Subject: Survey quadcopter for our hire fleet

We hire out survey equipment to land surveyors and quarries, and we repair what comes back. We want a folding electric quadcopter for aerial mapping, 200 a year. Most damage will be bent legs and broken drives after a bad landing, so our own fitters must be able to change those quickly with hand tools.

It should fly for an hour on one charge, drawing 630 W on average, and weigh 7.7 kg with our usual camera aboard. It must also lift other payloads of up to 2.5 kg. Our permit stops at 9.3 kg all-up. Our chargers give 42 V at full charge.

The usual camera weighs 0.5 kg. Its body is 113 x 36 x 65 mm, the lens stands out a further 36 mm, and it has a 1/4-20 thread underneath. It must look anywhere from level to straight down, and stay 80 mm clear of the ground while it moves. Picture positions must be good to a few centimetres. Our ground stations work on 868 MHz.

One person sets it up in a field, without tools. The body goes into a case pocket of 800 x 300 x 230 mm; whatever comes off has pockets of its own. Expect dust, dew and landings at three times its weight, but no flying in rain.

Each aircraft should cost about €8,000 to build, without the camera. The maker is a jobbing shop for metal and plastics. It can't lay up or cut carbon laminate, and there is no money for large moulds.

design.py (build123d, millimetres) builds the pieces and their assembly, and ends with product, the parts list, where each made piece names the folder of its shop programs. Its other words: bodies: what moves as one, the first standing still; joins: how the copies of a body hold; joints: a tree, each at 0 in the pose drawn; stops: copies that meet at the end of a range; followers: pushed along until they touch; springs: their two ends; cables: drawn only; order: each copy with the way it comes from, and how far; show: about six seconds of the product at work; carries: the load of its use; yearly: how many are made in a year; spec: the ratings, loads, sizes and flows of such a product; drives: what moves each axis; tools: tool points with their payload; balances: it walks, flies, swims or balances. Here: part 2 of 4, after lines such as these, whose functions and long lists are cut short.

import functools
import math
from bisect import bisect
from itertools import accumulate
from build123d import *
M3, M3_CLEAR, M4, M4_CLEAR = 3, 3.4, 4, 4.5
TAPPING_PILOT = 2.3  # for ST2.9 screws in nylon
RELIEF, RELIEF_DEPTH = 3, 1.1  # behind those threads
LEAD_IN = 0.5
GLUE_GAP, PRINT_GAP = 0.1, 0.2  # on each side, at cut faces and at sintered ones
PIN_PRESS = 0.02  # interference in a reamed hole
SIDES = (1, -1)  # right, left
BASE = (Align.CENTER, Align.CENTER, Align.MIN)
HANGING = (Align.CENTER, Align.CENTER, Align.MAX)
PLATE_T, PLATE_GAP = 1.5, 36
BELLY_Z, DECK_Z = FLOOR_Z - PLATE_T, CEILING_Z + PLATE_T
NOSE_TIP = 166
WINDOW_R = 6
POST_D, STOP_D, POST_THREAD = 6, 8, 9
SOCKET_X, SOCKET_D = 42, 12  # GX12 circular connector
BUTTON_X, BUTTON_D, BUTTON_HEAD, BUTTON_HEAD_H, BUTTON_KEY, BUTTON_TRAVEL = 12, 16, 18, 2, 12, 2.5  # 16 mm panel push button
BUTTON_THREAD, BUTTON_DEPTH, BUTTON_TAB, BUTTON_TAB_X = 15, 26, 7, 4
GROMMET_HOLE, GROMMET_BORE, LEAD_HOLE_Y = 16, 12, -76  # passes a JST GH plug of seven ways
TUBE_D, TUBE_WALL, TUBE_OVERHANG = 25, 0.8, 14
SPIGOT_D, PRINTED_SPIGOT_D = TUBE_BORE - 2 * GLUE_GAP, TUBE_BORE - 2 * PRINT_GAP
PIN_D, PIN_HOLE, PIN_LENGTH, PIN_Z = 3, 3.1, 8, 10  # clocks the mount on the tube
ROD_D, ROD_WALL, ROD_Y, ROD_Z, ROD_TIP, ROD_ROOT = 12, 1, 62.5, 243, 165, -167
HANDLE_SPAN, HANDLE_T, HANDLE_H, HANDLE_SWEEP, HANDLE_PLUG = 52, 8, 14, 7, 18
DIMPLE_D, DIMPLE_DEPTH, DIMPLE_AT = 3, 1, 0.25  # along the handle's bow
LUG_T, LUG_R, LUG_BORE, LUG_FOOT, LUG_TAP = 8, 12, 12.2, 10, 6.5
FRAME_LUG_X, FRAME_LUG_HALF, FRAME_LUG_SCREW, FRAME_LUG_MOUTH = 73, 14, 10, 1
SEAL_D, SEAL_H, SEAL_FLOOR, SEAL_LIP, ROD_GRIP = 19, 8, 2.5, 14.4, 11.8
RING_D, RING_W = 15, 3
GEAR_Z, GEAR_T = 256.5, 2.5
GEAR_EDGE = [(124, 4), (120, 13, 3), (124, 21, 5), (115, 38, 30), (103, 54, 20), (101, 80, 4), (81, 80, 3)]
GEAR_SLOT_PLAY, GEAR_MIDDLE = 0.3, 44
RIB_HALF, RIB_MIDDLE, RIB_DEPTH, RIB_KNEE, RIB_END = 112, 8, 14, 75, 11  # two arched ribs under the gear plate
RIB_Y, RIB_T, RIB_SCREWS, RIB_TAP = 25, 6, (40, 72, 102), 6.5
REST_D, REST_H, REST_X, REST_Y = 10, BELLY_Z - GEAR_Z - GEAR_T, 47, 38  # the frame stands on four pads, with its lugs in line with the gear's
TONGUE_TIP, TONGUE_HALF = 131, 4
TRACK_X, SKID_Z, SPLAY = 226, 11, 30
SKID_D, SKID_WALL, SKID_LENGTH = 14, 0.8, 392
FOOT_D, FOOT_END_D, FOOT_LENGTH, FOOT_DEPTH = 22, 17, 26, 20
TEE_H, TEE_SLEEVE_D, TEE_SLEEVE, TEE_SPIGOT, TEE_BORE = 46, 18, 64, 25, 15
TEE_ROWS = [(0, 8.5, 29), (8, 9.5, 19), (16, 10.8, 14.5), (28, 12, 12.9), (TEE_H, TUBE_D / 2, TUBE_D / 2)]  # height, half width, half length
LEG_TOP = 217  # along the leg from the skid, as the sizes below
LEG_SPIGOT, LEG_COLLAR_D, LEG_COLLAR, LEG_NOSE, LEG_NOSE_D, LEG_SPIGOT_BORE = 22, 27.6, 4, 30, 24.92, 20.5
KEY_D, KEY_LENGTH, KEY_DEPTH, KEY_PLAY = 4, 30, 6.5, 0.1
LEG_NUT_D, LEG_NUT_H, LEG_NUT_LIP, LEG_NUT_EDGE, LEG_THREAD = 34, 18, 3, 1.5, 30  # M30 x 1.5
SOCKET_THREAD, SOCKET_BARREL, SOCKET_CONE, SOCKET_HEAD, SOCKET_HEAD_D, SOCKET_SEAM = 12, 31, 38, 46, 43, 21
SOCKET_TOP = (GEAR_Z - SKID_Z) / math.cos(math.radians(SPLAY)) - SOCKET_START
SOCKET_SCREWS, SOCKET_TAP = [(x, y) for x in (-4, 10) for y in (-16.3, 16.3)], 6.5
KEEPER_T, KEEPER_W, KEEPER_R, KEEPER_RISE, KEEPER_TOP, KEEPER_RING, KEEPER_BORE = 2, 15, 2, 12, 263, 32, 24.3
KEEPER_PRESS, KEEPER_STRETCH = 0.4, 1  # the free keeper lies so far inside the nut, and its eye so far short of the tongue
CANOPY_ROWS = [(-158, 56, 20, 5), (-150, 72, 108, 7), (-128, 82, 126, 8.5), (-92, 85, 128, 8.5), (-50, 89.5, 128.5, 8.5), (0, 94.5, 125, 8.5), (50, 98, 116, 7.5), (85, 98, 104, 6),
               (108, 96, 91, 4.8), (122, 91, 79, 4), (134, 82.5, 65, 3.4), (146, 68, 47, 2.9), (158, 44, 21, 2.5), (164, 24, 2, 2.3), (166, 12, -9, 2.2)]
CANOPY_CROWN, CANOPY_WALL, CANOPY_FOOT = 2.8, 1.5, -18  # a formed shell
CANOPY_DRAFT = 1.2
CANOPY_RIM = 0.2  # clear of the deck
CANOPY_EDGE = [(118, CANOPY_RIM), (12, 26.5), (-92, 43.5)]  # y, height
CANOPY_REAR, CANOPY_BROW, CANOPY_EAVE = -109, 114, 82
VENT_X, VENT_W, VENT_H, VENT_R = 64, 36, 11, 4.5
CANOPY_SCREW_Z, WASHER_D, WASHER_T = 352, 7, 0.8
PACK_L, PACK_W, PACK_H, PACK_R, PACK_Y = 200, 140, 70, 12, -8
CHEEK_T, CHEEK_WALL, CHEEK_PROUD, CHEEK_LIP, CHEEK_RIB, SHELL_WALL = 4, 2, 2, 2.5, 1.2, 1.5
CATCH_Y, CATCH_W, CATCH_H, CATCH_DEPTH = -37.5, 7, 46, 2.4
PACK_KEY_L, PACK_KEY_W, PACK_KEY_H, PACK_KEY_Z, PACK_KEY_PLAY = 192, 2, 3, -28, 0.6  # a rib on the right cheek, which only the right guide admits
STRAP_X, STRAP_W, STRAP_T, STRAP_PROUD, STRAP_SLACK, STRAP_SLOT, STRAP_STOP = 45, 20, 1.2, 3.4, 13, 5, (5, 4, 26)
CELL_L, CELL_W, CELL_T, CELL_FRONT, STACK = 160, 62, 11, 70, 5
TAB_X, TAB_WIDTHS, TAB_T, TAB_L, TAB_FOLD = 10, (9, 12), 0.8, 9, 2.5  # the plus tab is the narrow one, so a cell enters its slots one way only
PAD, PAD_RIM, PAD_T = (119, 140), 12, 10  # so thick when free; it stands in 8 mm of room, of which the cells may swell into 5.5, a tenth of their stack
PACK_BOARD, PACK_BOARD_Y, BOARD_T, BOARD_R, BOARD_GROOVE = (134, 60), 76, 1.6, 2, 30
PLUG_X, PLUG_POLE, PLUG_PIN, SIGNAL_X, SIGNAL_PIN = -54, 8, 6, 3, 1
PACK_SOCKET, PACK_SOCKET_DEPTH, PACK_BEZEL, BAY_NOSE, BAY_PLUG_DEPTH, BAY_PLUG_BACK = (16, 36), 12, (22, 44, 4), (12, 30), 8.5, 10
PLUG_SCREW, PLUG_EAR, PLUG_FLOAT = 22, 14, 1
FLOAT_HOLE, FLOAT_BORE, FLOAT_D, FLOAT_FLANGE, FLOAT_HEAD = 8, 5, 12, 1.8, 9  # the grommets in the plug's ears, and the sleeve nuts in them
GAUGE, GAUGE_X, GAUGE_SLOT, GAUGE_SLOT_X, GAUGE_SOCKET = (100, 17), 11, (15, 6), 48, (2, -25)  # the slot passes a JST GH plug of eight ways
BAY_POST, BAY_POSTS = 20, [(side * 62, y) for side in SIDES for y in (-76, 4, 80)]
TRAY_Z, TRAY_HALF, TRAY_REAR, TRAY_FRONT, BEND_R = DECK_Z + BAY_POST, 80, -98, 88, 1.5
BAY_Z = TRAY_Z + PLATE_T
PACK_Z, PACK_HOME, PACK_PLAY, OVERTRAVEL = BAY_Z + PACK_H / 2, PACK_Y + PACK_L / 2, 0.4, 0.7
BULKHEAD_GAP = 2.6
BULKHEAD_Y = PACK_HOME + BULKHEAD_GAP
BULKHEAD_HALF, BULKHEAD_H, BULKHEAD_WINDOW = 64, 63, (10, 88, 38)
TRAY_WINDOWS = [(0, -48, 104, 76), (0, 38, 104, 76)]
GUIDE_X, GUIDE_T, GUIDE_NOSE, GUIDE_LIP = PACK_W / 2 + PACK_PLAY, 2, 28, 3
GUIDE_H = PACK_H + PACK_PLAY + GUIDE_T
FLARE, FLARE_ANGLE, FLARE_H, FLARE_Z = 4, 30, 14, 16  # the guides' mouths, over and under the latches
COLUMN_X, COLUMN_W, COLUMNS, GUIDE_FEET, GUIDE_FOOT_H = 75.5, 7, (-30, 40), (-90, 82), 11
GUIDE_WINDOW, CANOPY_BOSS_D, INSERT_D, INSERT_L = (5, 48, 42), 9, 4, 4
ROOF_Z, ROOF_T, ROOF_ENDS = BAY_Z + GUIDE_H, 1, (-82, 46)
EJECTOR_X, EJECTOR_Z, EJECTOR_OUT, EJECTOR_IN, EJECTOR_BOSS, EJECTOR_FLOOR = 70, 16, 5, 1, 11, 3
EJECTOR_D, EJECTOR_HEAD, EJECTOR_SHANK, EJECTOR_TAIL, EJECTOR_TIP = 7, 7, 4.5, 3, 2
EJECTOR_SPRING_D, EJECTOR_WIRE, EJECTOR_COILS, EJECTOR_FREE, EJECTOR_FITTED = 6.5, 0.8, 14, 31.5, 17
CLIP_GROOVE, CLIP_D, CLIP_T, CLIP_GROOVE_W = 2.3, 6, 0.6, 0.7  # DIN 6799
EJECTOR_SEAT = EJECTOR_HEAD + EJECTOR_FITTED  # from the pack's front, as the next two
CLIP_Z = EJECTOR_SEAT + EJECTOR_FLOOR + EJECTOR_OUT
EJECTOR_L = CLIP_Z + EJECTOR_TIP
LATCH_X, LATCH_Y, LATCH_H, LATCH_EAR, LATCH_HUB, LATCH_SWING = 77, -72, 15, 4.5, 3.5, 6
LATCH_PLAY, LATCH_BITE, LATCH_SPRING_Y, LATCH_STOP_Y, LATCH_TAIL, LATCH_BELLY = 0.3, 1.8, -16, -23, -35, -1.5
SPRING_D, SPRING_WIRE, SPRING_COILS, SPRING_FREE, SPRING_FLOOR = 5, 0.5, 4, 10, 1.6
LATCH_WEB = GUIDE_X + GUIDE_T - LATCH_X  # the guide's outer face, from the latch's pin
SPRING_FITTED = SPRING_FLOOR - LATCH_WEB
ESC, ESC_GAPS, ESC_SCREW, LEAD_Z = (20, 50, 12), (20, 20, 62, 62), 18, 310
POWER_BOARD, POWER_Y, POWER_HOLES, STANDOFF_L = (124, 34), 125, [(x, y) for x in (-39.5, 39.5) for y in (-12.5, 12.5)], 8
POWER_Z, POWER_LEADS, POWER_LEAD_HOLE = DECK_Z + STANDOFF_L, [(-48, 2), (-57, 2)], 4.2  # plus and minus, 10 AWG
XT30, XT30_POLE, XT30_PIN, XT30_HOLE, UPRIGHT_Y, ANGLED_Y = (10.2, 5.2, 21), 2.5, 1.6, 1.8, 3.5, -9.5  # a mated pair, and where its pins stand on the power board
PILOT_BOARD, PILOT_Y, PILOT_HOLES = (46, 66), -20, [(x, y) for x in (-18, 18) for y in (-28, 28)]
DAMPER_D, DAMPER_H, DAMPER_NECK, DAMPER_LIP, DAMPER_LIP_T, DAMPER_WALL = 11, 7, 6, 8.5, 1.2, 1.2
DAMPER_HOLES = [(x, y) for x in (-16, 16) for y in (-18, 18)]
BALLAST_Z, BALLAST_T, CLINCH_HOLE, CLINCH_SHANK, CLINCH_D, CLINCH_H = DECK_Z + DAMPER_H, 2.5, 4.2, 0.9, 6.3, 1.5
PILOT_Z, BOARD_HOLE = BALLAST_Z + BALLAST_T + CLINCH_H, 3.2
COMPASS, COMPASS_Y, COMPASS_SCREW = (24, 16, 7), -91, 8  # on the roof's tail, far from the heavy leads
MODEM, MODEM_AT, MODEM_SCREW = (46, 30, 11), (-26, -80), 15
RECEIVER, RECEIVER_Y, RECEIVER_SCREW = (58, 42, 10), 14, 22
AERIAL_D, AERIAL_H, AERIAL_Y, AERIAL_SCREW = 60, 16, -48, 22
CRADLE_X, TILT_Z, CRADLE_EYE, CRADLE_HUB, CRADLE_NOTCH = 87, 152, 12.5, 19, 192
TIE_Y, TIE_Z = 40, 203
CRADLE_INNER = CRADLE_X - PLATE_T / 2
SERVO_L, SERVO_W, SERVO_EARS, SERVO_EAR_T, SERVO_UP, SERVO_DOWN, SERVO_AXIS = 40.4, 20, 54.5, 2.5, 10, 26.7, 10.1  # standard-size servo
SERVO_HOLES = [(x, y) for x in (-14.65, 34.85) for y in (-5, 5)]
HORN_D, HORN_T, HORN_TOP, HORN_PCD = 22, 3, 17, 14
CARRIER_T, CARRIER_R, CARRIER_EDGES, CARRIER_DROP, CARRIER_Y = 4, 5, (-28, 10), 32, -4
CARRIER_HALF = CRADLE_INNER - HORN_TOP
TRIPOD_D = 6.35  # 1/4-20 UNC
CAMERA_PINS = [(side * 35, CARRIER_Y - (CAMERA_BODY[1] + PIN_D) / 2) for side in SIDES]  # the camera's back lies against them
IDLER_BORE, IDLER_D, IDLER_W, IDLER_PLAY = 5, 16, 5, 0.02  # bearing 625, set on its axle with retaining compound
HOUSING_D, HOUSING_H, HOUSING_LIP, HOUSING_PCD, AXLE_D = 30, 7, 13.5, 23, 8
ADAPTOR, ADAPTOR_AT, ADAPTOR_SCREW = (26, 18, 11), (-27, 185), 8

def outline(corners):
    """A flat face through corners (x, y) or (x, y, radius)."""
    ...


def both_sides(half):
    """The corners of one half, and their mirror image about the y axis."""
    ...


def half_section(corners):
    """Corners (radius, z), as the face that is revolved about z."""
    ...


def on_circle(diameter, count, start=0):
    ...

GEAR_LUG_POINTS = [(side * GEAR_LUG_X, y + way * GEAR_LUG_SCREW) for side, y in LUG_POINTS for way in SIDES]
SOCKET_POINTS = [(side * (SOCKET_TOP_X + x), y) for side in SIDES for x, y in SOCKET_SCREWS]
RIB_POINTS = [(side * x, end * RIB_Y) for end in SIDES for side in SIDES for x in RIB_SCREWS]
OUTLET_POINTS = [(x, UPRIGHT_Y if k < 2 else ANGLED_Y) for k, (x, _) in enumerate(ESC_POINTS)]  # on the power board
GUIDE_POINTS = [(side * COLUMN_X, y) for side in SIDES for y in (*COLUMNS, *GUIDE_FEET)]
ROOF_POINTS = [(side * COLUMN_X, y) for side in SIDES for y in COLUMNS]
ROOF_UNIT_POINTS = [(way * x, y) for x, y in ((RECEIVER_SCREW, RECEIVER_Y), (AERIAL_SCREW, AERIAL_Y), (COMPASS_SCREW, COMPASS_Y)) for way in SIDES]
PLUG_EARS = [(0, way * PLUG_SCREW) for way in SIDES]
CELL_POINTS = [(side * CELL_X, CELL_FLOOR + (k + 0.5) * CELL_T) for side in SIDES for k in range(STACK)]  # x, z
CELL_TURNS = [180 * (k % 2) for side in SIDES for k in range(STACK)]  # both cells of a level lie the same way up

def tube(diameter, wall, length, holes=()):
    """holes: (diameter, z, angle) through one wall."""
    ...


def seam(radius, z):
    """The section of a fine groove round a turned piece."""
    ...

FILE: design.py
# Landing gear. The leg's pieces have z along the leg and x outward.

def make_gear_plate():
    slot_out, slot_in = [FRAME_LUG_X + way * (LUG_T / 2 + GEAR_SLOT_PLAY) for way in SIDES]
    root, end = ROD_Y - FRAME_LUG_HALF - LEAD_IN, GEAR_EDGE[-1][1]
    quarter = [(TONGUE_TIP, TONGUE_HALF, 2), *GEAR_EDGE[:-1], (slot_out, end, 2), (slot_out, root), (slot_in, root), (slot_in, root + 8, 2), (slot_in - 8, root + 8, 3), (slot_in - 20, GEAR_MIDDLE, 10)]
    with BuildPart() as plate:
        with BuildSketch():
            add(outline(both_sides([*[(x, -y, *r) for x, y, *r in reversed(quarter)], *quarter])))
            with Locations([*GEAR_LUG_POINTS, *SOCKET_POINTS, *RIB_POINTS]):
                Circle(M3_CLEAR / 2, mode=Mode.SUBTRACT)
        extrude(amount=GEAR_T)
    return plate.part


def rib_profile():
    with BuildSketch() as profile:
        with BuildLine():
            arc = ThreePointArc((-RIB_KNEE, -RIB_DEPTH), (0, -RIB_MIDDLE), (RIB_KNEE, -RIB_DEPTH))
            Polyline(arc @ 1, (RIB_HALF, -RIB_END), (RIB_HALF, 0), (-RIB_HALF, 0), (-RIB_HALF, -RIB_END), arc @ 0)
        make_face()
        fillet(profile.vertices().filter_by_position(Axis.Y, -RIB_DEPTH, -RIB_END), RIB_T / 2)
    return profile.sketch


def make_gear_rib():
    """Carries the splayed legs' moment across the gear plate, so that the lugs stay square to the rods. y is up."""
    with BuildPart() as rib:
        extrude(rib_profile(), RIB_T, dir=(0, 0, 1))
        with Locations([Plane((side * x, 0, RIB_T / 2), z_dir=(0, 1, 0)).location for side in SIDES for x in RIB_SCREWS]):
            Hole(M3 / 2, RIB_TAP)
    return rib.part


def make_frame_rest():
    with BuildPart() as rest:
        Cone(REST_D / 2 - 0.8, REST_D / 2, REST_H, align=HANGING)
    return rest.part


SOCKET_FACE = Plane(Pos(0, 0, SOCKET_TOP) * Rot(0, SPLAY, 0))
KEY_Z = LEG_NOSE - KEY_DEPTH + KEY_D / 2 + LEAD_IN
SOCKET_LENGTH = math.ceil(SOCKET_TOP + SOCKET_HEAD_D / 2 * math.tan(math.radians(SPLAY)))


def make_leg_socket():
    b, r, root = TUBE_D / 2, LEG_THREAD / 2, LEG_THREAD / 2 - RELIEF_DEPTH
    with BuildPart() as socket:
        revolve(half_section([(b + LEAD_IN, 0), (r - 1, 0), (r, 1), (r, SOCKET_THREAD), (root, SOCKET_THREAD), (root, SOCKET_THREAD + RELIEF), (SOCKET_BARREL / 2, SOCKET_THREAD + RELIEF),
                              (SOCKET_BARREL / 2, SOCKET_CONE), (SOCKET_HEAD_D / 2, SOCKET_HEAD), (SOCKET_HEAD_D / 2, SOCKET_LENGTH), (b, SOCKET_LENGTH), (b, LEAD_IN)]), Axis.Z)
        revolve(seam(SOCKET_BARREL / 2, SOCKET_SEAM), Axis.Z, mode=Mode.SUBTRACT)
        split(bisect_by=SOCKET_FACE, keep=Keep.BOTTOM)
        with Locations(SOCKET_FACE.location), Locations(SOCKET_SCREWS):
            Hole(M3 / 2, SOCKET_TAP)
        with Locations((0, 0, KEY_Z)):
            Cylinder((KEY_D - PIN_PRESS) / 2, SOCKET_HEAD_D, rotation=(90, 0, 0), mode=Mode.SUBTRACT)
    return socket.part


def make_leg_spigot():
    s, c, n, b, top = SPIGOT_D / 2, LEG_COLLAR_D / 2, LEG_NOSE_D / 2, LEG_SPIGOT_BORE / 2, LEG_COLLAR + LEG_NOSE
    with BuildPart() as spigot:
        revolve(half_section([(b, -LEG_SPIGOT), (s - LEAD_IN, -LEG_SPIGOT), (s, LEAD_IN - LEG_SPIGOT), (s, 0), (c, 0), (c, LEG_COLLAR), (n, LEG_COLLAR),
                              (n, top - 1), (n - 1, top), (b, top)]), Axis.Z)
        with Locations((0, 0, top)):
            Box(KEY_D + KEY_PLAY, TUBE_D, KEY_DEPTH, align=HANGING, mode=Mode.SUBTRACT)
    return spigot.part


def make_leg_nut():
    r, t, b = LEG_NUT_D / 2, LEG_THREAD / 2, TUBE_D / 2 + 0.15
    with BuildPart() as nut:
        revolve(half_section([(b, 0), (r - LEG_NUT_EDGE, 0), (r, LEG_NUT_EDGE), (r, LEG_NUT_H - LEAD_IN), (r - LEAD_IN, LEG_NUT_H), (t + 0.3, LEG_NUT_H), (t, LEG_NUT_H - 0.3),
                              (t, LEG_NUT_LIP + RELIEF), (t + 0.1, LEG_NUT_LIP + RELIEF), (t + 0.1, LEG_NUT_LIP), (b, LEG_NUT_LIP)]), Axis.Z)
    return nut.part


RIGHT_LEG = Pos(TRACK_X, 0, SKID_Z) * Rot(0, -SPLAY, 0)
KEEPER_PLACE = Pos(0, 0, LEG_TOP - LEG_NUT_LIP - KEEPER_T + KEEPER_PRESS)
KEEPER_BEND = LEG_NUT_D / 2 - KEEPER_PRESS - KEEPER_R
KEEPER_KNEE = Pos(KEEPER_BEND + 2 * KEEPER_R + KEEPER_T, 0, KEEPER_T + KEEPER_R + KEEPER_RISE)  # the centre of its second bend
KEEPER_KNEE_Z = (RIGHT_LEG * KEEPER_PLACE * KEEPER_KNEE).position.Z
KEEPER_TAB, KEEPER_EYE = KEEPER_TOP - KEEPER_KNEE_Z, GEAR_Z + GEAR_T / 2 - KEEPER_STRETCH - KEEPER_KNEE_Z


def make_nut_keeper():
    """A rubber ring under the leg nut. Its strap is stretched round the nut and over the gear plate's tongue, so that the nut can't turn by itself."""
    outer = KEEPER_R + KEEPER_T
    with BuildPart() as keeper:
        with BuildSketch():
            Circle(KEEPER_RING / 2)
            Rectangle(KEEPER_BEND, KEEPER_W, align=(Align.MIN, Align.CENTER))
            with Locations((KEEPER_BEND, 0)):
                Rectangle(KEEPER_RING, KEEPER_RING, align=(Align.MIN, Align.CENTER), mode=Mode.SUBTRACT)
            Circle(KEEPER_BORE / 2, mode=Mode.SUBTRACT)
        extrude(amount=KEEPER_T)
        with BuildSketch(Plane.XZ):
            with BuildLine():
                foot = JernArc((KEEPER_BEND, KEEPER_T / 2), (1, 0), KEEPER_R + KEEPER_T / 2, 90)
                rise = PolarLine(foot @ 1, KEEPER_RISE, 90)
                knee = JernArc(rise @ 1, (0, 1), KEEPER_R + KEEPER_T / 2, -SPLAY)
                PolarLine(knee @ 1, KEEPER_TAB, 90 - SPLAY)
            trace(line_width=KEEPER_T)
        extrude(amount=KEEPER_W / 2, both=True)
        with Locations(KEEPER_KNEE * Rot(0, SPLAY, 0) * Pos(-outer, 0, KEEPER_EYE)):
            Box(2 * outer, 2 * TONGUE_HALF, GEAR_T, mode=Mode.SUBTRACT)
    return keeper.part


def make_leg_tube():
    return tube(TUBE_D, TUBE_WALL, LEG_TOP - TEE_H)


def make_skid_tube():
    return tube(SKID_D, SKID_WALL, SKID_LENGTH)


def make_skid_tee():
    with BuildPart() as tee:
        for z, across, along in TEE_ROWS:
            with BuildSketch(Plane.XY.offset(z)):
                Ellipse(along + 0.001, across, rotation=90)
        loft()
        Cylinder(TEE_SLEEVE_D / 2, TEE_SLEEVE, rotation=(90, 0, 0))
        with Locations((0, 0, TEE_H)):
            Cylinder(PRINTED_SPIGOT_D / 2, TEE_SPIGOT, align=BASE)
        chamfer(tee.edges().group_by(Axis.Z)[-1], LEAD_IN)
        with Locations((0, 0, TEE_H + TEE_SPIGOT)):
            Hole(TEE_BORE / 2, TEE_H + TEE_SPIGOT - TEE_SLEEVE_D)
        Cylinder(SKID_D / 2 + PRINT_GAP, TEE_SLEEVE, rotation=(90, 0, 0), mode=Mode.SUBTRACT)
    return tee.part


def make_skid_cap():
    """Rubber, stretched over the skid's end."""
    r, b = FOOT_END_D / 2, SKID_D / 2 - 0.15
    with BuildPart() as cap:
        with BuildSketch(Plane.XZ):
            with BuildLine():
                barrel = ThreePointArc((r, 0), (FOOT_D / 2, FOOT_LENGTH / 2), (r, FOOT_LENGTH))
                Polyline(barrel @ 1, (r - 2, FOOT_LENGTH), (0, FOOT_LENGTH), (0, FOOT_DEPTH), (b, FOOT_DEPTH), (b, LEAD_IN), (b + LEAD_IN, 0), barrel @ 0)
            make_face()
        revolve(axis=Axis.Z)
    return cap.part


def make_cross_rod():
    return tube(ROD_D, ROD_WALL, ROD_TIP - ROD_ROOT)


def make_rod_handle():
    """x along the rod; its origin is the rod's end."""
    with BuildPart() as handle:
        with BuildSketch():
            with BuildLine() as bow:
                ThreePointArc((HANDLE_SWEEP - HANDLE_T / 2, -HANDLE_SPAN / 2), (-HANDLE_T / 2, 0), (HANDLE_SWEEP - HANDLE_T / 2, HANDLE_SPAN / 2))
            SlotArc(bow.wire(), HANDLE_T)
        extrude(amount=HANDLE_H / 2, both=True)
        fillet(handle.edges().filter_by(Plane.XY), 2.5)
        with Locations([bow.wire() @ t + (0, 0, HANDLE_H / 2) for t in (DIMPLE_AT, 1 - DIMPLE_AT)]):
            Hole(DIMPLE_D / 2, DIMPLE_DEPTH)
        with BuildSketch(Plane.YZ.offset(-HANDLE_T / 2)):
            Circle(ROD_D / 2 - ROD_WALL - PRINT_GAP)
        extrude(amount=HANDLE_T / 2 + HANDLE_PLUG)
        chamfer(handle.edges().group_by(Axis.X)[-1], LEAD_IN)
        with BuildSketch(Plane.YZ):
            Circle(ROD_D / 2 + PRINT_GAP)
            Circle(ROD_D / 2 - ROD_WALL - PRINT_GAP, mode=Mode.SUBTRACT)
        extrude(amount=HANDLE_T / 2, mode=Mode.SUBTRACT)
        with BuildSketch(Plane.YZ):
            Circle(ROD_D / 2)
        extrude(amount=-HANDLE_T / 2)
    return handle.part


def make_rod_ring():
    r, b = RING_D / 2, ROD_D / 2 + GLUE_GAP
    with BuildPart() as ring:
        revolve(half_section([(b, 0), (r - 0.8, 0), (r, 0.8), (r, RING_W - 0.8), (r - 0.8, RING_W), (b, RING_W)]), Axis.Z)
    return ring.part


def make_rod_seal():
    """The rod's ring snaps in behind its lip."""
    r, g, lip, top = SEAL_D / 2 - GLUE_GAP / 2, RING_D / 2, SEAL_LIP / 2, SEAL_FLOOR + RING_W
    with BuildPart() as seal:
        revolve(half_section([(ROD_GRIP / 2, 0), (r - LEAD_IN, 0), (r, LEAD_IN), (r, SEAL_H), (g, SEAL_H), (lip, SEAL_H - 1.5), (lip, top - 0.2), (g, top - 0.8), (g, SEAL_FLOOR), (ROD_GRIP / 2, SEAL_FLOOR)]), Axis.Z)
    return seal.part


# Canopy. z = 0 is its rim on the deck.

def evened(rows, count):
    """Rows at even steps, on curves through the given ones that don't overshoot them."""
    steps = [math.dist(a[:3], b[:3]) for a, b in zip(rows, rows[1:])]
    rates = [[(v - u) / h for u, v in zip(a, b)] for a, b, h in zip(rows, rows[1:], steps)]
    slopes = [rates[0], *([2 * p * q / (p + q) if p * q > 0 else 0 for p, q in zip(a, b)] for a, b in zip(rates, rates[1:])), rates[-1]]
    out = []
    for i in range(count):
        s, k = i * sum(steps) / (count - 1), 0
        while k < len(steps) - 1 and s > steps[k]:
            s, k = s - steps[k], k + 1
        t, h = s / steps[k], steps[k]
        out.append([(1 + 2 * t) * (1 - t) ** 2 * a + t * (1 - t) ** 2 * h * p + t * t * (3 - 2 * t) * b + t * t * (t - 1) * h * q
                    for a, b, p, q in zip(rows[k], rows[k + 1], slopes[k], slopes[k + 1])])
    return out


def arch(y, half, top, shoulder, foot):
    fine = []
    for k in range(801):
        t = k * math.pi / 800
        rise = (top - foot) * math.sin(t) ** (2 / shoulder) if 0 < k < 800 else 0
        across = (half - rise * math.tan(math.radians(CANOPY_DRAFT))) * abs(math.cos(t)) ** (2 / CANOPY_CROWN)
        fine.append(Vector(math.copysign(across, math.cos(t)), y, foot + rise))
    run = [0, *accumulate((b - a).length for a, b in zip(fine, fine[1:]))]
    spots = [(bisect(run, s := run[-1] * k / 24) - 1, s) for k in range(1, 24)]
    points = [fine[0], *(fine[i] + (fine[i + 1] - fine[i]) * ((s - run[i]) / (run[i + 1] - run[i])) for i, s in spots), fine[-1]]
    return Wire([Edge.make_spline(points, parameters=list(range(25))), Edge.make_line(points[-1], points[0])])


@functools.cache
def canopy_body(wall=0):
    """The canopy's outside as a solid, or, with a wall, the room in it."""
    rows = evened(CANOPY_ROWS, 34)
    sections = []
    for k, (y, half, top, shoulder) in enumerate(rows):
        a, b = rows[max(k - 1, 0)], rows[min(k + 1, len(rows) - 1)]
        side, crown = [math.atan2(a[i] - b[i], b[0] - a[0]) for i in (1, 2)]
        back = wall * math.sin((side + crown) / 2)
        sections.append(arch(y - back, half - (wall - back * math.sin(side)) / math.cos(side), top - (wall - back * math.sin(crown)) / math.cos(crown), shoulder, CANOPY_FOOT))
    return Solid.make_loft(sections)


@functools.cache
def canopy_screws():
    """Planes on the canopy's right side at its screws, z pointing out: one on the outer face and one on the inner for each."""
    planes = []
    for y in COLUMNS:
        point, normal = canopy_body().faces().sort_by(SortBy.AREA)[-1].find_intersection_points(Axis((2 * TRAY_HALF, y, CANOPY_SCREW_Z - DECK_Z), (-1, 0, 0)))[0]
        normal = normal if normal.X > 0 else -normal
        inner = min((p for p, _ in canopy_body(CANOPY_WALL).find_intersection_points(Axis(point, -normal))), key=lambda p: (p - point).length)
        planes.append([Plane(p, x_dir=normal.cross(Vector(0, 0, 1)), z_dir=normal) for p in (point, inner - normal * 0.1)])
    return planes


def canopy_trim():
    """What is kept of the formed shell, seen from the side: (y, height)."""
    heel_y, heel_z = CANOPY_EDGE[-1]
    front, top = NOSE_TIP + 10, CANOPY_ROWS[4][2] + 10
    with BuildSketch() as trim:
        with BuildLine():
            ThreePointArc(*CANOPY_EDGE)
            Line((heel_y, heel_z), (heel_y, CANOPY_EAVE))
            brow = TangentArc((heel_y, CANOPY_EAVE), (CANOPY_REAR, CANOPY_BROW), tangent=(0, 1))
            Polyline(brow @ 1, (CANOPY_REAR, top), (front, top), (front, CANOPY_RIM), CANOPY_EDGE[0])
        make_face()
    return trim.sketch


def make_canopy():
    with BuildPart() as canopy:
        add(canopy_body())
        extrude(Plane.YZ * canopy_trim(), 2 * TRAY_HALF, both=True, mode=Mode.INTERSECT)
        add(canopy_body(CANOPY_WALL), mode=Mode.SUBTRACT)
        with BuildSketch(Plane.XZ.offset(-NOSE_TIP)):
            with Locations([(side * VENT_X, 0) for side in SIDES]):
                RectangleRounded(VENT_W, 2 * VENT_H, VENT_R)
        extrude(amount=NOSE_TIP - CANOPY_EDGE[0][0], mode=Mode.SUBTRACT)
        with Locations([side_place(outer, side) for side in SIDES for outer, _ in canopy_screws()]):
            Cylinder(M3_CLEAR / 2 + 0.2, 4 * CANOPY_WALL, mode=Mode.SUBTRACT)
    return canopy.part


def side_place(plane, side):
    """A plane of the right side as a place on either side."""
    (x, y, z), (u, v, w) = plane.origin, plane.z_dir
    return Plane((side * x, y, z), z_dir=(side * u, v, w)).location


# Battery bay

def make_battery_tray():
    """z = 0 is its underside. The front is bent up and carries the battery's plug."""
    outer, flat_end = BEND_R + PLATE_T, BULKHEAD_Y - BEND_R
    with BuildPart() as tray:
        with BuildSketch():
            add(outline(both_sides([(TRAY_HALF, TRAY_REAR, 4), (TRAY_HALF, TRAY_FRONT, 3), (BULKHEAD_HALF, TRAY_FRONT), (BULKHEAD_HALF, flat_end)])))
            for x, y, width, length in TRAY_WINDOWS:
                with Locations((x, y)):
                    RectangleRounded(width, length, WINDOW_R, mode=Mode.SUBTRACT)
            with Locations([*BAY_POSTS, *GUIDE_POINTS]):
                Circle(M3_CLEAR / 2, mode=Mode.SUBTRACT)
        extrude(amount=PLATE_T)
        with BuildSketch(Plane.YZ):
            with Locations((flat_end, outer)):
                Circle(outer)
                Circle(BEND_R, mode=Mode.SUBTRACT)
                Rectangle(outer, outer, align=(Align.MIN, Align.MAX), mode=Mode.INTERSECT)
        extrude(amount=BULKHEAD_HALF, both=True)
        extrude(Plane.XZ.offset(-BULKHEAD_Y) * bulkhead(), -PLATE_T)
    return tray.part


def bulkhead():
    """The tray's upright front: x, and height over the tray's underside."""
    with BuildSketch() as wall:
        add(outline(both_sides([(BULKHEAD_HALF, BEND_R + PLATE_T), (BULKHEAD_HALF, PLATE_T + BULKHEAD_H, 6)])))
        with Locations((PLUG_X, PACK_Z - TRAY_Z)):
            SlotOverall(BAY_NOSE[1] + 2 * PLUG_FLOAT, BAY_NOSE[0] + 2 * PLUG_FLOAT, rotation=90, mode=Mode.SUBTRACT)
            with Locations(PLUG_EARS):
                Circle(M3_CLEAR / 2, mode=Mode.SUBTRACT)
        with Locations((BULKHEAD_WINDOW[0], PACK_Z - TRAY_Z)):
            RectangleRounded(*BULKHEAD_WINDOW[1:], WINDOW_R, mode=Mode.SUBTRACT)
    return wall.sketch


def bay_guide(keyed):
    """x and y as in the aircraft, z = 0 on the tray. Its top lip holds the pack's cheek down, and its nose stops it, so that the plug takes no push."""
    middle, face, stop, end = PACK_H / 2, GUIDE_X + GUIDE_T, PACK_HOME + OVERTRAVEL, PACK_HOME + EJECTOR_SEAT + EJECTOR_FLOOR
    lip, mouth = face - PACK_W / 2 + CHEEK_T, TRAY_REAR - FLARE / math.tan(math.radians(FLARE_ANGLE))
    with BuildPart() as guide:
        with BuildSketch(Plane.YZ.offset(GUIDE_X)):
            add(outline([(TRAY_REAR, 0), (stop + GUIDE_LIP, 0), (end, EJECTOR_Z), (stop + GUIDE_LIP, GUIDE_NOSE), (stop, GUIDE_NOSE), (ROOF_ENDS[1], GUIDE_H), (TRAY_REAR, GUIDE_H)]))
            with Locations((GUIDE_WINDOW[0], middle)):
                RectangleRounded(*GUIDE_WINDOW[1:], WINDOW_R, mode=Mode.SUBTRACT)
            with Locations((PACK_Y + CATCH_Y + 0.5, middle)):
                Rectangle(CATCH_W + 2, LATCH_H + 1, mode=Mode.SUBTRACT)
        extrude(amount=GUIDE_T)
        with Locations((face, stop, 0)):
            Box(lip, GUIDE_LIP, GUIDE_NOSE, align=(Align.MAX, Align.MIN, Align.MIN))
        with Locations((face, TRAY_REAR, GUIDE_H)):
            Box(lip, ROOF_ENDS[1] - TRAY_REAR, GUIDE_T, align=(Align.MAX, Align.MIN, Align.MAX))
        with BuildSketch(*[Plane.XY.offset(middle + way * FLARE_Z) for way in SIDES]):
            add(outline([(GUIDE_X, TRAY_REAR), (GUIDE_X + FLARE, mouth), (face + FLARE, mouth), (face, TRAY_REAR + FLARE)]))
        extrude(amount=FLARE_H / 2, both=True)
        for places, height in ((COLUMNS, GUIDE_H), (GUIDE_FEET, GUIDE_FOOT_H)):
            with Locations([(COLUMN_X, y, 0) for y in places]):
                Box(COLUMN_W, COLUMN_W, height, align=BASE)
        with BuildSketch(*[Plane.XY.offset(middle + way * (LATCH_H / 2 + LATCH_PLAY + LATCH_EAR / 2)) for way in SIDES]):
            with Locations((LATCH_X, LATCH_Y)):
                Circle(LATCH_HUB)
                Rectangle(LATCH_X - face, 2 * LATCH_HUB, align=(Align.MAX, Align.CENTER))
                Circle(PIN_D / 2 + PRINT_GAP, mode=Mode.SUBTRACT)
        extrude(amount=LATCH_EAR / 2, both=True)
        with Locations(Plane.YZ.offset(face).location * Pos(LATCH_Y + LATCH_SPRING_Y, middle)):
            Cylinder(SPRING_D / 2 - SPRING_WIRE - 0.2, 2, align=BASE)
        for _, inner in canopy_screws():
            with Locations(Pos(0, 0, DECK_Z - BAY_Z) * inner.location):
                Cylinder(CANOPY_BOSS_D / 2, inner.origin.X - face + GUIDE_T / 2, align=HANGING)
                Hole(INSERT_D / 2, INSERT_L + 2)
        if keyed:
            with Locations((face, TRAY_REAR, 0)):
                Box(PACK_KEY_W, stop - TRAY_REAR, GUIDE_FOOT_H, align=Align.MIN)
            with Locations((GUIDE_X, TRAY_REAR, middle + PACK_KEY_Z)):
                Box(PACK_KEY_W, stop - GUIDE_T - TRAY_REAR, PACK_KEY_H + 2 * PACK_KEY_PLAY, align=(Align.MIN, Align.MIN, Align.CENTER), mode=Mode.SUBTRACT)
        with Locations(Plane((EJECTOR_X, end, EJECTOR_Z), z_dir=(0, 1, 0)).location):
            Cylinder(EJECTOR_BOSS / 2, end - stop, align=HANGING)
            Hole(EJECTOR_TAIL / 2 + PRINT_GAP, EJECTOR_FLOOR)
            with Locations((0, 0, -EJECTOR_FLOOR)):
                Cylinder(EJECTOR_D / 2 + PRINT_GAP, EJECTOR_SEAT + EJECTOR_L, align=HANGING, mode=Mode.SUBTRACT)  # it runs on through the wall, as the pin's way in
        with Locations([(COLUMN_X, y, 0) for y in (*COLUMNS, *GUIDE_FEET)]):
            Cylinder(TAPPING_PILOT / 2, GUIDE_FOOT_H, align=BASE, mode=Mode.SUBTRACT)
        with Locations([(COLUMN_X, y, GUIDE_H) for y in COLUMNS]):
            Hole(TAPPING_PILOT / 2, GUIDE_FOOT_H)
    return guide.part


def make_right_bay_guide():
    return bay_guide(keyed=True)


def make_left_bay_guide():
    return mirror(bay_guide(keyed=False), Plane.YZ)


def make_ejector_pin():
    """z = 0 bears on the pack's cheek. Its shoulder ends its way in, and its clip its way out."""
    r, s, t, g, shoulder = EJECTOR_D / 2, EJECTOR_SHANK / 2, EJECTOR_TAIL / 2, CLIP_GROOVE / 2, EJECTOR_SEAT - EJECTOR_IN
    with BuildPart() as pin:
        revolve(half_section([(0, 0), (r - LEAD_IN, 0), (r, LEAD_IN), (r, EJECTOR_HEAD), (s, EJECTOR_HEAD), (s, shoulder), (t, shoulder), (t, CLIP_Z), (g, CLIP_Z),
                              (g, CLIP_Z + CLIP_GROOVE_W), (t, CLIP_Z + CLIP_GROOVE_W), (t, EJECTOR_L - LEAD_IN), (t - LEAD_IN, EJECTOR_L), (0, EJECTOR_L)]), Axis.Z)
    return pin.part


def make_ejector_spring():
    return tube(EJECTOR_SPRING_D, EJECTOR_WIRE, EJECTOR_FITTED)


def make_bay_roof():
    """Ties the guides, carries the compass, and is the ground plane of the survey antenna."""
    edge, ear, tail = GUIDE_X + GUIDE_T, COLUMN_X + COLUMN_W / 2, COMPASS[0] / 2 + 2
    with BuildPart() as roof:
        with BuildSketch():
            add(outline(both_sides([(tail, COMPASS_Y - COMPASS[1] / 2, 3), (tail, ROOF_ENDS[0], 6), (edge, ROOF_ENDS[0], 8), (edge, COLUMNS[0] - 14, 10), (ear, COLUMNS[0] - 5, 5), (ear, ROOF_ENDS[1], 4)])))
            with Locations([(side * (RECEIVER[0] / 2 + 22), RECEIVER_Y - 8) for side in SIDES]):
                RectangleRounded(30, 56, WINDOW_R, mode=Mode.SUBTRACT)
            with Locations([*ROOF_POINTS, *ROOF_UNIT_POINTS]):
                Circle(M3_CLEAR / 2, mode=Mode.SUBTRACT)
        extrude(amount=ROOF_T)
    return roof.part

def make_battery_latch():
    """A rocker about z. Its tooth has a ramp for the pack coming in, and against it going out a face that is square to the line from the pin: the pack's push neither opens nor jams it."""
    edge, front = PACK_W / 2 - LATCH_X, PACK_Y + CATCH_Y + CATCH_W / 2 - LATCH_Y
    tip = edge - LATCH_BITE
    point = math.sqrt(edge ** 2 + front ** 2 - tip ** 2)
    swing = math.radians(LATCH_SWING)
    stop = (LATCH_WEB - (LATCH_STOP_Y - 1) * math.sin(swing)) / math.cos(swing)
    back = SPRING_FLOOR + 1.6
    with BuildPart() as latch:
        with BuildSketch():
            add(outline([(edge, front), (tip, point), (tip, point - 1), (edge + 0.6, front - 5), (LATCH_WEB, front - 5), (LATCH_WEB, front - 10), (-2.5, front - 14), (-2.5, -4), (LATCH_BELLY, -11),
                         (LATCH_BELLY, LATCH_STOP_Y + 3), (stop, LATCH_STOP_Y + 1), (stop, LATCH_STOP_Y - 1), (LATCH_BELLY, LATCH_STOP_Y - 3), (0.5, LATCH_TAIL, 1), (back + 1, LATCH_TAIL, 1),
                         (back, LATCH_TAIL + 8), (back, -10), (2.5, 0), (0.5, front, 2)]))
            Circle(LATCH_HUB)
            Circle(PIN_D / 2 + PRINT_GAP, mode=Mode.SUBTRACT)
        extrude(amount=LATCH_H / 2, both=True)
        with Locations(Plane.YZ.offset(SPRING_FLOOR).location * Pos(LATCH_SPRING_Y, 0)):
            Cylinder(SPRING_D / 2 + 0.4, back, align=HANGING, mode=Mode.SUBTRACT)
    return latch.part


def make_latch_spring():
    return tube(SPRING_D, SPRING_WIRE, SPRING_FITTED)


def make_bay_plug():
    """z = 0 is the bulkhead's front, and the nose points to -z; y is up. It floats on the grommets in its ears, so that the guides carry the pack."""
    nose = PLATE_T + BULKHEAD_GAP + BAY_PLUG_DEPTH
    with BuildPart() as plug:
        with BuildSketch(Plane.XY.offset(-nose)):
            SlotOverall(BAY_NOSE[1], BAY_NOSE[0], rotation=90)
        extrude(amount=nose + BAY_PLUG_BACK)
        chamfer(plug.edges().group_by(Axis.Z)[0], 0.8)
        with BuildSketch(Plane.XY.offset(FLOAT_FLANGE)):
            SlotCenterToCenter(2 * PLUG_SCREW, PLUG_EAR, rotation=90)
            with Locations(PLUG_EARS):
                Circle(FLOAT_HOLE / 2, mode=Mode.SUBTRACT)
        extrude(amount=PLATE_T)
    return plug.part


# Battery. The origin is the pack's middle.

def pack_profile(inset):
    return Plane.YZ * outline(both_sides([(PACK_L / 2 - inset, way * (PACK_H / 2 - inset), PACK_R - inset) for way in SIDES]))


PACK_FRONT = Plane((0, PACK_L / 2 - CHEEK_PROUD, 0), x_dir=(-1, 0, 0), z_dir=(0, 1, 0))
PACK_REAR = Plane.XZ.offset(PACK_L / 2 - CHEEK_PROUD)


def shell_openings():
    with BuildSketch() as openings:
        with Locations((-PLUG_X, 0)):
            SlotOverall(PACK_SOCKET[1] + 2 * GLUE_GAP, PACK_SOCKET[0] + 2 * GLUE_GAP, rotation=90)
        with Locations((-GAUGE_SLOT_X, 0)):
            SlotOverall(*GAUGE_SLOT)
    return openings.sketch


def strap_slots():
    """They vent the pack too."""
    with BuildSketch() as slots:
        with Locations([(side * STRAP_X, 0) for side in SIDES]):
            RectangleRounded(STRAP_SLOT, STRAP_W + 2, 1)
    return slots.sketch


def make_battery_shell():
    with BuildPart() as shell:
        extrude(pack_profile(CHEEK_PROUD), PACK_W / 2 - CHEEK_WALL, both=True)
        extrude(pack_profile(CHEEK_PROUD + SHELL_WALL), PACK_W / 2, both=True, mode=Mode.SUBTRACT)
        extrude(PACK_FRONT * shell_openings(), -SHELL_WALL, mode=Mode.SUBTRACT)
        extrude(PACK_REAR * strap_slots(), -SHELL_WALL, mode=Mode.SUBTRACT)
    return shell.part


def make_battery_cheek():
    """The shell's edge is bonded between its rim and its lip, and the board's end stands between two ribs. Turned over, it closes the left side."""
    floor, inset = CHEEK_T - CHEEK_WALL, CHEEK_PROUD + SHELL_WALL + GLUE_GAP
    with BuildPart() as cheek:
        extrude(pack_profile(0), CHEEK_T)
        chamfer(cheek.edges().group_by(Axis.X)[-1], 1)
        extrude(pack_profile(CHEEK_PROUD - GLUE_GAP), floor, mode=Mode.SUBTRACT)
        extrude(Pos(floor, 0, 0) * (pack_profile(inset) - pack_profile(inset + CHEEK_RIB)), CHEEK_LIP, dir=(-1, 0, 0))
        with Locations([(floor, PACK_BOARD_Y + BOARD_T / 2 + way * ((BOARD_T + CHEEK_RIB) / 2 + PRINT_GAP), 0) for way in SIDES]):
            Box(CHEEK_LIP, CHEEK_RIB, BOARD_GROOVE, align=(Align.MAX, Align.CENTER, Align.CENTER))
        with BuildSketch(Plane.YZ):
            with Locations((CATCH_Y, 0)):
                SlotOverall(CATCH_H + 2 * CHEEK_WALL, CATCH_W + 2 * CHEEK_WALL, rotation=90)
        extrude(amount=floor)
        with BuildSketch(Plane.YZ.offset(CHEEK_T)):
            with Locations((CATCH_Y, 0)):
                SlotOverall(CATCH_H, CATCH_W, rotation=90)
        extrude(amount=-CATCH_DEPTH, mode=Mode.SUBTRACT)
    return cheek.part


def make_keyed_cheek():
    with BuildPart() as cheek:
        add(make_battery_cheek())
        with BuildSketch(Plane.YZ.offset(CHEEK_T)):
            with Locations((0, PACK_KEY_Z)):
                SlotOverall(PACK_KEY_L, PACK_KEY_H)
        extrude(amount=PACK_KEY_W)
    return cheek.part


def make_battery_strap():
    """Lies flat on the pack's rear. Pulled, it slides out of its slots up to the sewn stops, and stands off far enough for three fingers."""
    outside = PACK_REAR.origin.Y
    inside, tail = outside + SHELL_WALL, STRAP_X + STRAP_SLACK
    half = [(tail, inside + STRAP_T / 2), (STRAP_X + STRAP_SLOT / 2, inside + STRAP_T / 2), (STRAP_X - STRAP_SLOT / 2, outside - STRAP_T), (STRAP_X / 2, outside - STRAP_PROUD)]
    with BuildPart() as strap:
        with BuildSketch():
            with BuildLine():
                FilletPolyline(*half, *[(-x, y) for x, y in reversed(half)], radius=2)
            trace(line_width=STRAP_T)
        extrude(amount=STRAP_W / 2, both=True)
        with Locations([(side * tail, inside, 0) for side in SIDES]):
            Box(*STRAP_STOP, align=(Align.CENTER, Align.MIN, Align.CENTER))
    return strap.part


def make_cell():
    """y = 0 is the end with the tabs, and plus is on -x. A fold in each tab lets the stack swell."""
    free = PACK_BOARD_Y - CELL_FRONT
    fold = [(-1, 0), (0.1 * free, 0), (0.45 * free, TAB_FOLD), (0.8 * free, 0), (TAB_L, 0)]
    with BuildPart() as cell:
        Box(CELL_W, CELL_L, CELL_T, align=(Align.CENTER, Align.MAX, Align.CENTER))
        fillet(cell.edges().filter_by(Axis.X), 4)
        for side, width in zip(SIDES, TAB_WIDTHS):
            extrude(Plane.YZ.offset(-side * TAB_X) * outline([*[(y, z - TAB_T / 2) for y, z in fold], *[(y, z + TAB_T / 2) for y, z in reversed(fold)]]), width / 2, both=True)
    return cell.part


def make_cell_pad():
    """A frame, which presses only where the shell is stiff."""
    with BuildPart() as pad:
        with BuildSketch():
            RectangleRounded(*PAD, WINDOW_R)
            RectangleRounded(*[length - 2 * PAD_RIM for length in PAD], WINDOW_R, mode=Mode.SUBTRACT)
        extrude(amount=PAD_T)
    return pad.part


def board(size, holes, slots=()):
    """A bare circuit board. holes: (diameter, points); slots: (width of the tab, point)."""
    with BuildPart() as part:
        with BuildSketch():
            RectangleRounded(*size, BOARD_R)
            for diameter, points in holes:
                with Locations(points):
                    Circle(diameter / 2, mode=Mode.SUBTRACT)
            for width, at in slots:
                with Locations(at):
                    SlotOverall(width + 1, TAB_T + 0.2, mode=Mode.SUBTRACT)
        extrude(amount=BOARD_T)
    return part.part


# On the battery board, whose x runs the other way: each cell's plus and minus, and the socket's pins
TAB_POINTS = [[(-x + (-way if turn else way) * TAB_X, z) for way in SIDES] for (x, z), turn in zip(CELL_POINTS, CELL_TURNS)]
PIN_POINTS = [(-PLUG_X, -way * PLUG_POLE) for way in SIDES]
SIGNAL_POINTS = [(-PLUG_X + way * SIGNAL_X, 0) for way in SIDES]
OUTLET_PINS = [[(x + way * XT30_POLE, y) for way in SIDES] for x, y in OUTLET_POINTS]


def make_battery_board():
    return board(PACK_BOARD, [(PLUG_PIN + 0.2, PIN_POINTS), (SIGNAL_PIN + 0.2, SIGNAL_POINTS)], [slot for tabs in TAB_POINTS for slot in zip(TAB_WIDTHS, tabs)])


def make_power_board():
    return board(POWER_BOARD, [(BOARD_HOLE, POWER_HOLES), (POWER_LEAD_HOLE, POWER_LEADS), (XT30_HOLE, [pin for pins in OUTLET_PINS for pin in pins])])


def supply_connector(body):
    """An XT30 socket with its plug on. z = 0 lies on the board; body is the place of the pair's foot."""
    width, depth, length = XT30
    with BuildPart() as connector:
        with BuildSketch(body) as keyed:
            Rectangle(width, depth)
            chamfer(keyed.vertices().group_by(Axis.X)[0], 1.2)
        extrude(amount=length)
        with Locations([(way * XT30_POLE, 0, 0) for way in SIDES]):
            Cylinder(XT30_PIN / 2, BOARD_T + 1, align=HANGING)
    return connector.part


def make_upright_connector():
    """For the front controllers, which stand too near the board for a plug to come from behind."""
    return supply_connector(Plane.XY)


def make_angled_connector():
    return supply_connector(Plane.XZ.offset(-XT30_PIN).shift_origin((0, XT30_PIN, XT30[1] / 2)))


def make_autopilot_ballast():
    with BuildPart() as ballast:
        with BuildSketch():
            RectangleRounded(*PILOT_BOARD, BOARD_R)
            for diameter, points in ((CLINCH_HOLE, PILOT_HOLES), (DAMPER_NECK, DAMPER_HOLES)):
                with Locations(points):
                    Circle(diameter / 2, mode=Mode.SUBTRACT)
        extrude(amount=BALLAST_T)
    return ballast.part


def make_autopilot_damper():
    """A hollow ball, whose necks are drawn through the deck and the ballast."""
    r, neck, lip, top = DAMPER_D / 2, DAMPER_NECK / 2, DAMPER_LIP / 2, DAMPER_H + BALLAST_T
    with BuildPart() as damper:
        revolve(half_section([(0, -PLATE_T - DAMPER_LIP_T), (lip - 1, -PLATE_T - DAMPER_LIP_T), (lip, -PLATE_T), (neck, -PLATE_T), (neck, 0), (r, 0, 1.5), (r, DAMPER_H, 1.5), (neck, DAMPER_H),
                              (neck, top), (lip, top), (lip - 1, top + DAMPER_LIP_T), (0, top + DAMPER_LIP_T)]), Axis.Z)
        Hole(neck - DAMPER_WALL)
        with Locations((0, 0, DAMPER_WALL)):
            Cylinder(r - DAMPER_WALL, DAMPER_H - 2 * DAMPER_WALL, align=BASE, mode=Mode.SUBTRACT)
    return damper.part


def make_autopilot_board():
    return board(PILOT_BOARD, [(BOARD_HOLE, PILOT_HOLES)])


def make_battery_socket():
    """z = 0 lies on the shell's front."""
    reach = PACK_L / 2 - CHEEK_PROUD - PACK_BOARD_Y
    with BuildPart() as socket:
        with BuildSketch():
            RectangleRounded(*PACK_BEZEL)
        extrude(amount=CHEEK_PROUD)
        with BuildSketch():
            SlotOverall(PACK_SOCKET[1], PACK_SOCKET[0], rotation=90)
        extrude(amount=-PACK_SOCKET_DEPTH)
        for diameter, points in ((PLUG_PIN, PIN_POINTS), (SIGNAL_PIN, SIGNAL_POINTS)):
            with Locations([(x + PLUG_X, y, 0) for x, y in points]):
                Cylinder(diameter / 2, reach + 1, align=HANGING)
        with BuildSketch(Plane.XY.offset(CHEEK_PROUD)):
            SlotOverall(BAY_NOSE[1] + 0.4, BAY_NOSE[0] + 0.4, rotation=90)
        extrude(amount=-BAY_PLUG_DEPTH - 1, mode=Mode.SUBTRACT)
        chamfer(socket.edges().group_by(Axis.Z)[-1], 1)
    return socket.part


def make_battery_gauge():
    with BuildPart() as gauge:
        with BuildSketch():
            SlotOverall(*GAUGE)
        extrude(amount=1.2)
        with BuildSketch():
            with Locations((GAUGE[0] / 2 - 22, 0)):
                Circle(6.5)  # shows the charge, and wakes the pack for its charger
            with Locations((GAUGE[0] / 2 - 7, 0)):
                Circle(1.5)
            with Locations((-GAUGE[0] / 6, 0)):
                SlotOverall(58, 9)
                with GridLocations(10, 0, 5, 1):
                    Rectangle(7, 4, mode=Mode.SUBTRACT)
        extrude(amount=1.8)
    return gauge.part


# Bought electronics

def cased(size, screws, ribs=0):
    """A unit in a flat case, with M3 holes in its underside."""
    with BuildPart() as case:
        with BuildSketch():
            RectangleRounded(*size[:2], 2)
        extrude(amount=size[2])
        chamfer(case.edges().group_by(Axis.Z)[-1], 0.8)
        if ribs:
            with Locations((0, 0, size[2])), GridLocations(size[0] / (ribs + 1), 0, ribs, 1):
                Box(1.6, size[1] - 10, 2, align=HANGING, mode=Mode.SUBTRACT)
        with Locations(screws):
            Cylinder(M3 / 2, 5.5, align=BASE, mode=Mode.SUBTRACT)
    return case.part


def make_speed_controller():
    return cased(ESC, [(0, way * ESC_SCREW) for way in SIDES], ribs=5)


def make_modem():
    return cased(MODEM, [(way * MODEM_SCREW, 0) for way in SIDES])


def make_survey_receiver():
    return cased(RECEIVER, [(way * RECEIVER_SCREW, 0) for way in SIDES])


def make_compass():
    return cased(COMPASS, [(way * COMPASS_SCREW, 0) for way in SIDES])


def make_payload_adaptor():
    return cased(ADAPTOR, [(way * ADAPTOR_SCREW, 0) for way in SIDES])


def make_survey_antenna():
    with BuildPart() as aerial:
        Cylinder(AERIAL_D / 2, AERIAL_H, align=BASE)
        fillet(aerial.edges().group_by(Axis.Z)[-1], AERIAL_H / 2)
        with Locations([(way * AERIAL_SCREW, 0) for way in SIDES]):
            Cylinder(M3 / 2, 5.5, align=BASE, mode=Mode.SUBTRACT)
    return aerial.part


def make_payload_socket():
    """z = 0 lies on the panel's back, and the plug comes from +z."""
    with BuildPart() as socket:
        revolve(half_section([(0, -10), (3.5, -10), (3.5, -6.5), (SOCKET_D / 2, -6.5), (SOCKET_D / 2, -2), (7.5, -2), (7.5, 0), (SOCKET_D / 2, 0), (SOCKET_D / 2, 9.5), (4.8, 9.5), (4.8, 2), (0, 2)]), Axis.Z)
    return socket.part


def make_socket_nut():
    return nut(SOCKET_D, 14, 2)


def make_power_switch():
    """Its head lies on z = 0, and is pushed toward -z."""
    r, head, key, floor = BUTTON_D / 2, BUTTON_HEAD / 2, BUTTON_KEY / 2 + 0.1, BUTTON_HEAD_H - 2 * BUTTON_TRAVEL - 0.1
    with BuildPart() as switch:
        revolve(half_section([(0, -BUTTON_DEPTH), (r - 1, -BUTTON_DEPTH), (r - 1, -BUTTON_THREAD), (r, -BUTTON_THREAD), (r, 0), (head, 0), (head, BUTTON_HEAD_H - 0.8),
                              (head - 0.8, BUTTON_HEAD_H), (key, BUTTON_HEAD_H), (key, floor), (0, floor)]), Axis.Z)
        with Locations((0, 0, -BUTTON_DEPTH)), GridLocations(BUTTON_TAB_X, 0, 3, 1):
            Box(0.5, 2.8, BUTTON_TAB, align=HANGING)
    return switch.part


def make_power_button():
    with BuildPart() as button:
        with Locations((0, 0, BUTTON_HEAD_H - BUTTON_TRAVEL)):
            Cylinder(BUTTON_KEY / 2, BUTTON_TRAVEL + 0.3, align=BASE)
        fillet(button.edges().sort_by(Axis.Z)[-1], 0.25)
    return button.part


def make_payload_plug():
    with BuildPart() as plug:
        revolve(half_section([(0, 2.5), (4.7, 2.5), (4.7, 9.5), (SOCKET_D / 2, 9.5), (SOCKET_D / 2, 4.5), (7.2, 4.5), (7.2, 13), (6, 13), (6, 20), (0, 20)]), Axis.Z)
    return plug.part


def make_plug_boot():
    with BuildPart() as boot:
        revolve(half_section([(0, 20), (6.5, 20), (6.5, 34), (5, 56), (3.6, 82), (0, 82)]), Axis.Z)
    return boot.part


# Camera cradle. The sides are drawn in (y, z) about the tilt axis.

CRADLE_ROD, CRADLE_TIE = ROD_Z - TILT_Z, TIE_Z - TILT_Z
SERVO_POINTS = [(y, -x) for x, y in SERVO_HOLES]
ADAPTOR_POINTS = [(ADAPTOR_AT[0], ADAPTOR_AT[1] - TILT_Z + way * ADAPTOR_SCREW) for way in SIDES]


def cradle_side(drop, window, holes):
    with BuildPart() as side:
        with BuildSketch():
            add(outline(both_sides([(CRADLE_HUB, -drop, 8), (CRADLE_HUB + 2, -4, 20), (ROD_Y + CRADLE_EYE - 1.7, CRADLE_ROD - 6.2),
                                    (ROD_Y - CRADLE_EYE + 2.5, CRADLE_ROD + 7), (CRADLE_HUB - 4, CRADLE_NOTCH - TILT_Z, 15)])))
            with Locations([(way * ROD_Y, CRADLE_ROD) for way in SIDES]):
                Circle(CRADLE_EYE)
                Circle(GROMMET_HOLE / 2, mode=Mode.SUBTRACT)
            add(window, mode=Mode.SUBTRACT)
            with Locations([*[(way * TIE_Y, CRADLE_TIE) for way in SIDES], *holes]):
                Circle(M3_CLEAR / 2, mode=Mode.SUBTRACT)
        extrude(amount=PLATE_T)
    return side.part


def make_servo_side():
    window = outline(both_sides([(SERVO_W / 2 + 0.25, SERVO_AXIS + 0.25), (SERVO_W / 2 + 0.25, SERVO_AXIS - SERVO_L - 0.25)]))
    return cradle_side(SERVO_EARS - SERVO_AXIS - 2, window, [*SERVO_POINTS, *ADAPTOR_POINTS])


def make_idler_side():
    return cradle_side(CRADLE_HUB, Face(Wire.make_circle(HOUSING_LIP / 2)), on_circle(HOUSING_PCD, 3, 90))


def make_cradle_tie():
    return pillar(POST_D, 2 * CRADLE_INNER, POST_THREAD)


def carrier_cheek():
    """An upright of the camera's carrier, about the tilt axis."""
    back, front = CARRIER_EDGES
    root = CARRIER_R - CARRIER_DROP
    with BuildSketch() as cheek:
        add(outline([(back, root), (front, root), (front, root + 8, 10), (HORN_D / 2 + 2, 0, 10), (HORN_D / 2 + 2, HORN_D / 2 + 2, 8), (-HORN_D / 2, HORN_D / 2 + 2, 8), (back, root + 8, 10)]))
        with Locations(on_circle(HORN_PCD, 4)):
            Circle(M3_CLEAR / 2, mode=Mode.SUBTRACT)
    return cheek.sketch


def make_camera_carrier():
    """Drawn level: x is the tilt axis, and the lens looks along +y. The camera nods on its floor at 125 Hz, well over the blades' 70 in hover."""
    outer, (back, front) = CARRIER_R + CARRIER_T, CARRIER_EDGES
    with BuildPart() as carrier:
        with BuildSketch(Plane.XZ.offset(-front)):
            with Locations((0, -CARRIER_DROP - CARRIER_T)):
                RectangleRounded(2 * CARRIER_HALF, 4 * outer, outer, align=(Align.CENTER, Align.MIN))
                with Locations((0, CARRIER_T)):
                    RectangleRounded(2 * (CARRIER_HALF - CARRIER_T), 4 * outer, CARRIER_R, align=(Align.CENTER, Align.MIN), mode=Mode.SUBTRACT)
                Rectangle(2 * CARRIER_HALF, outer, align=(Align.CENTER, Align.MIN), mode=Mode.INTERSECT)
        extrude(amount=front - back)
        for x in (CARRIER_HALF - CARRIER_T, -CARRIER_HALF):
            extrude(Plane.YZ.offset(x) * carrier_cheek(), CARRIER_T, dir=(1, 0, 0))
        for diameter, points in ((TRIPOD_D + 0.3, [(0, CARRIER_Y)]), (PIN_D - PIN_PRESS, CAMERA_PINS)):
            with Locations([(x, y, -CARRIER_DROP) for x, y in points]):
                Hole(diameter / 2, CARRIER_T)
    return carrier.part


def make_idler_housing():
    """z = 0 lies on the cradle's side, which shuts the bearing in."""
    r, s = HOUSING_D / 2, IDLER_D / 2
    with BuildPart() as housing:
        revolve(half_section([(s + 0.3, 0), (r, 0), (r, HOUSING_H - LEAD_IN), (r - LEAD_IN, HOUSING_H), (HOUSING_LIP / 2, HOUSING_H), (HOUSING_LIP / 2, IDLER_W), (s, IDLER_W), (s, 0.3)]), Axis.Z)
        with Locations((0, 0, HOUSING_H)), Locations(on_circle(HOUSING_PCD, 3, 90)):
            Hole(M3 / 2)
    return housing.part


def make_idler_axle():
    """z as the housing's."""
    j, under = (IDLER_BORE - IDLER_PLAY) / 2, HORN_TOP - HORN_T - 1
    with BuildPart() as axle:
        revolve(half_section([(0, 0.2), (j - 0.3, 0.2), (j, 0.5), (j, IDLER_W), (AXLE_D / 2, IDLER_W), (AXLE_D / 2, under), (HORN_D / 2, under), (HORN_D / 2, HORN_TOP), (0, HORN_TOP)]), Axis.Z)
        with Locations((0, 0, HORN_TOP)), Locations(on_circle(HORN_PCD, 4)):
            Hole(M3 / 2, HORN_T + 1)
    return axle.part


def make_idler_outer_ring():
    return tube(IDLER_D, 3.7, IDLER_W)


def make_idler_inner_ring():
    return tube(8.5, (8.5 - IDLER_BORE) / 2, IDLER_W)


def make_servo_case():
    """The ears' underside lies on z = 0, the output's axis is z, and the longer end is at +x."""
    middle = SERVO_L / 2 - SERVO_AXIS
    with BuildPart() as case:
        with BuildSketch(Plane.XY.offset(-SERVO_DOWN)):
            with Locations((middle, 0)):
                RectangleRounded(SERVO_L, SERVO_W, 1)
        extrude(amount=SERVO_DOWN + SERVO_UP)
        with BuildSketch():
            with Locations((middle, 0)):
                RectangleRounded(SERVO_EARS, SERVO_W, 1.6)
            with Locations(SERVO_HOLES):
                Circle(2.2, mode=Mode.SUBTRACT)
        extrude(amount=SERVO_EAR_T)
        with Locations((0, 0, SERVO_UP)):
            Cylinder(6.5, 1.6, align=BASE)
        with Locations((0, 0, SERVO_UP + 1.6)):
            Hole(3, 6)
    return case.part


def make_servo_output():
    """The output shaft with its round metal horn."""
    with BuildPart() as output:
        revolve(half_section([(0, SERVO_UP - 4.3), (2.95, SERVO_UP - 4.3), (2.95, SERVO_UP + 1.7), (4.5, SERVO_UP + 1.7), (4.5, HORN_TOP - HORN_T), (HORN_D / 2, HORN_TOP - HORN_T), (HORN_D / 2, HORN_TOP), (0, HORN_TOP)]), Axis.Z)
        with Locations((0, 0, HORN_TOP)), Locations(on_circle(HORN_PCD, 4)):
            Hole(M3 / 2, HORN_T)
    return output.part
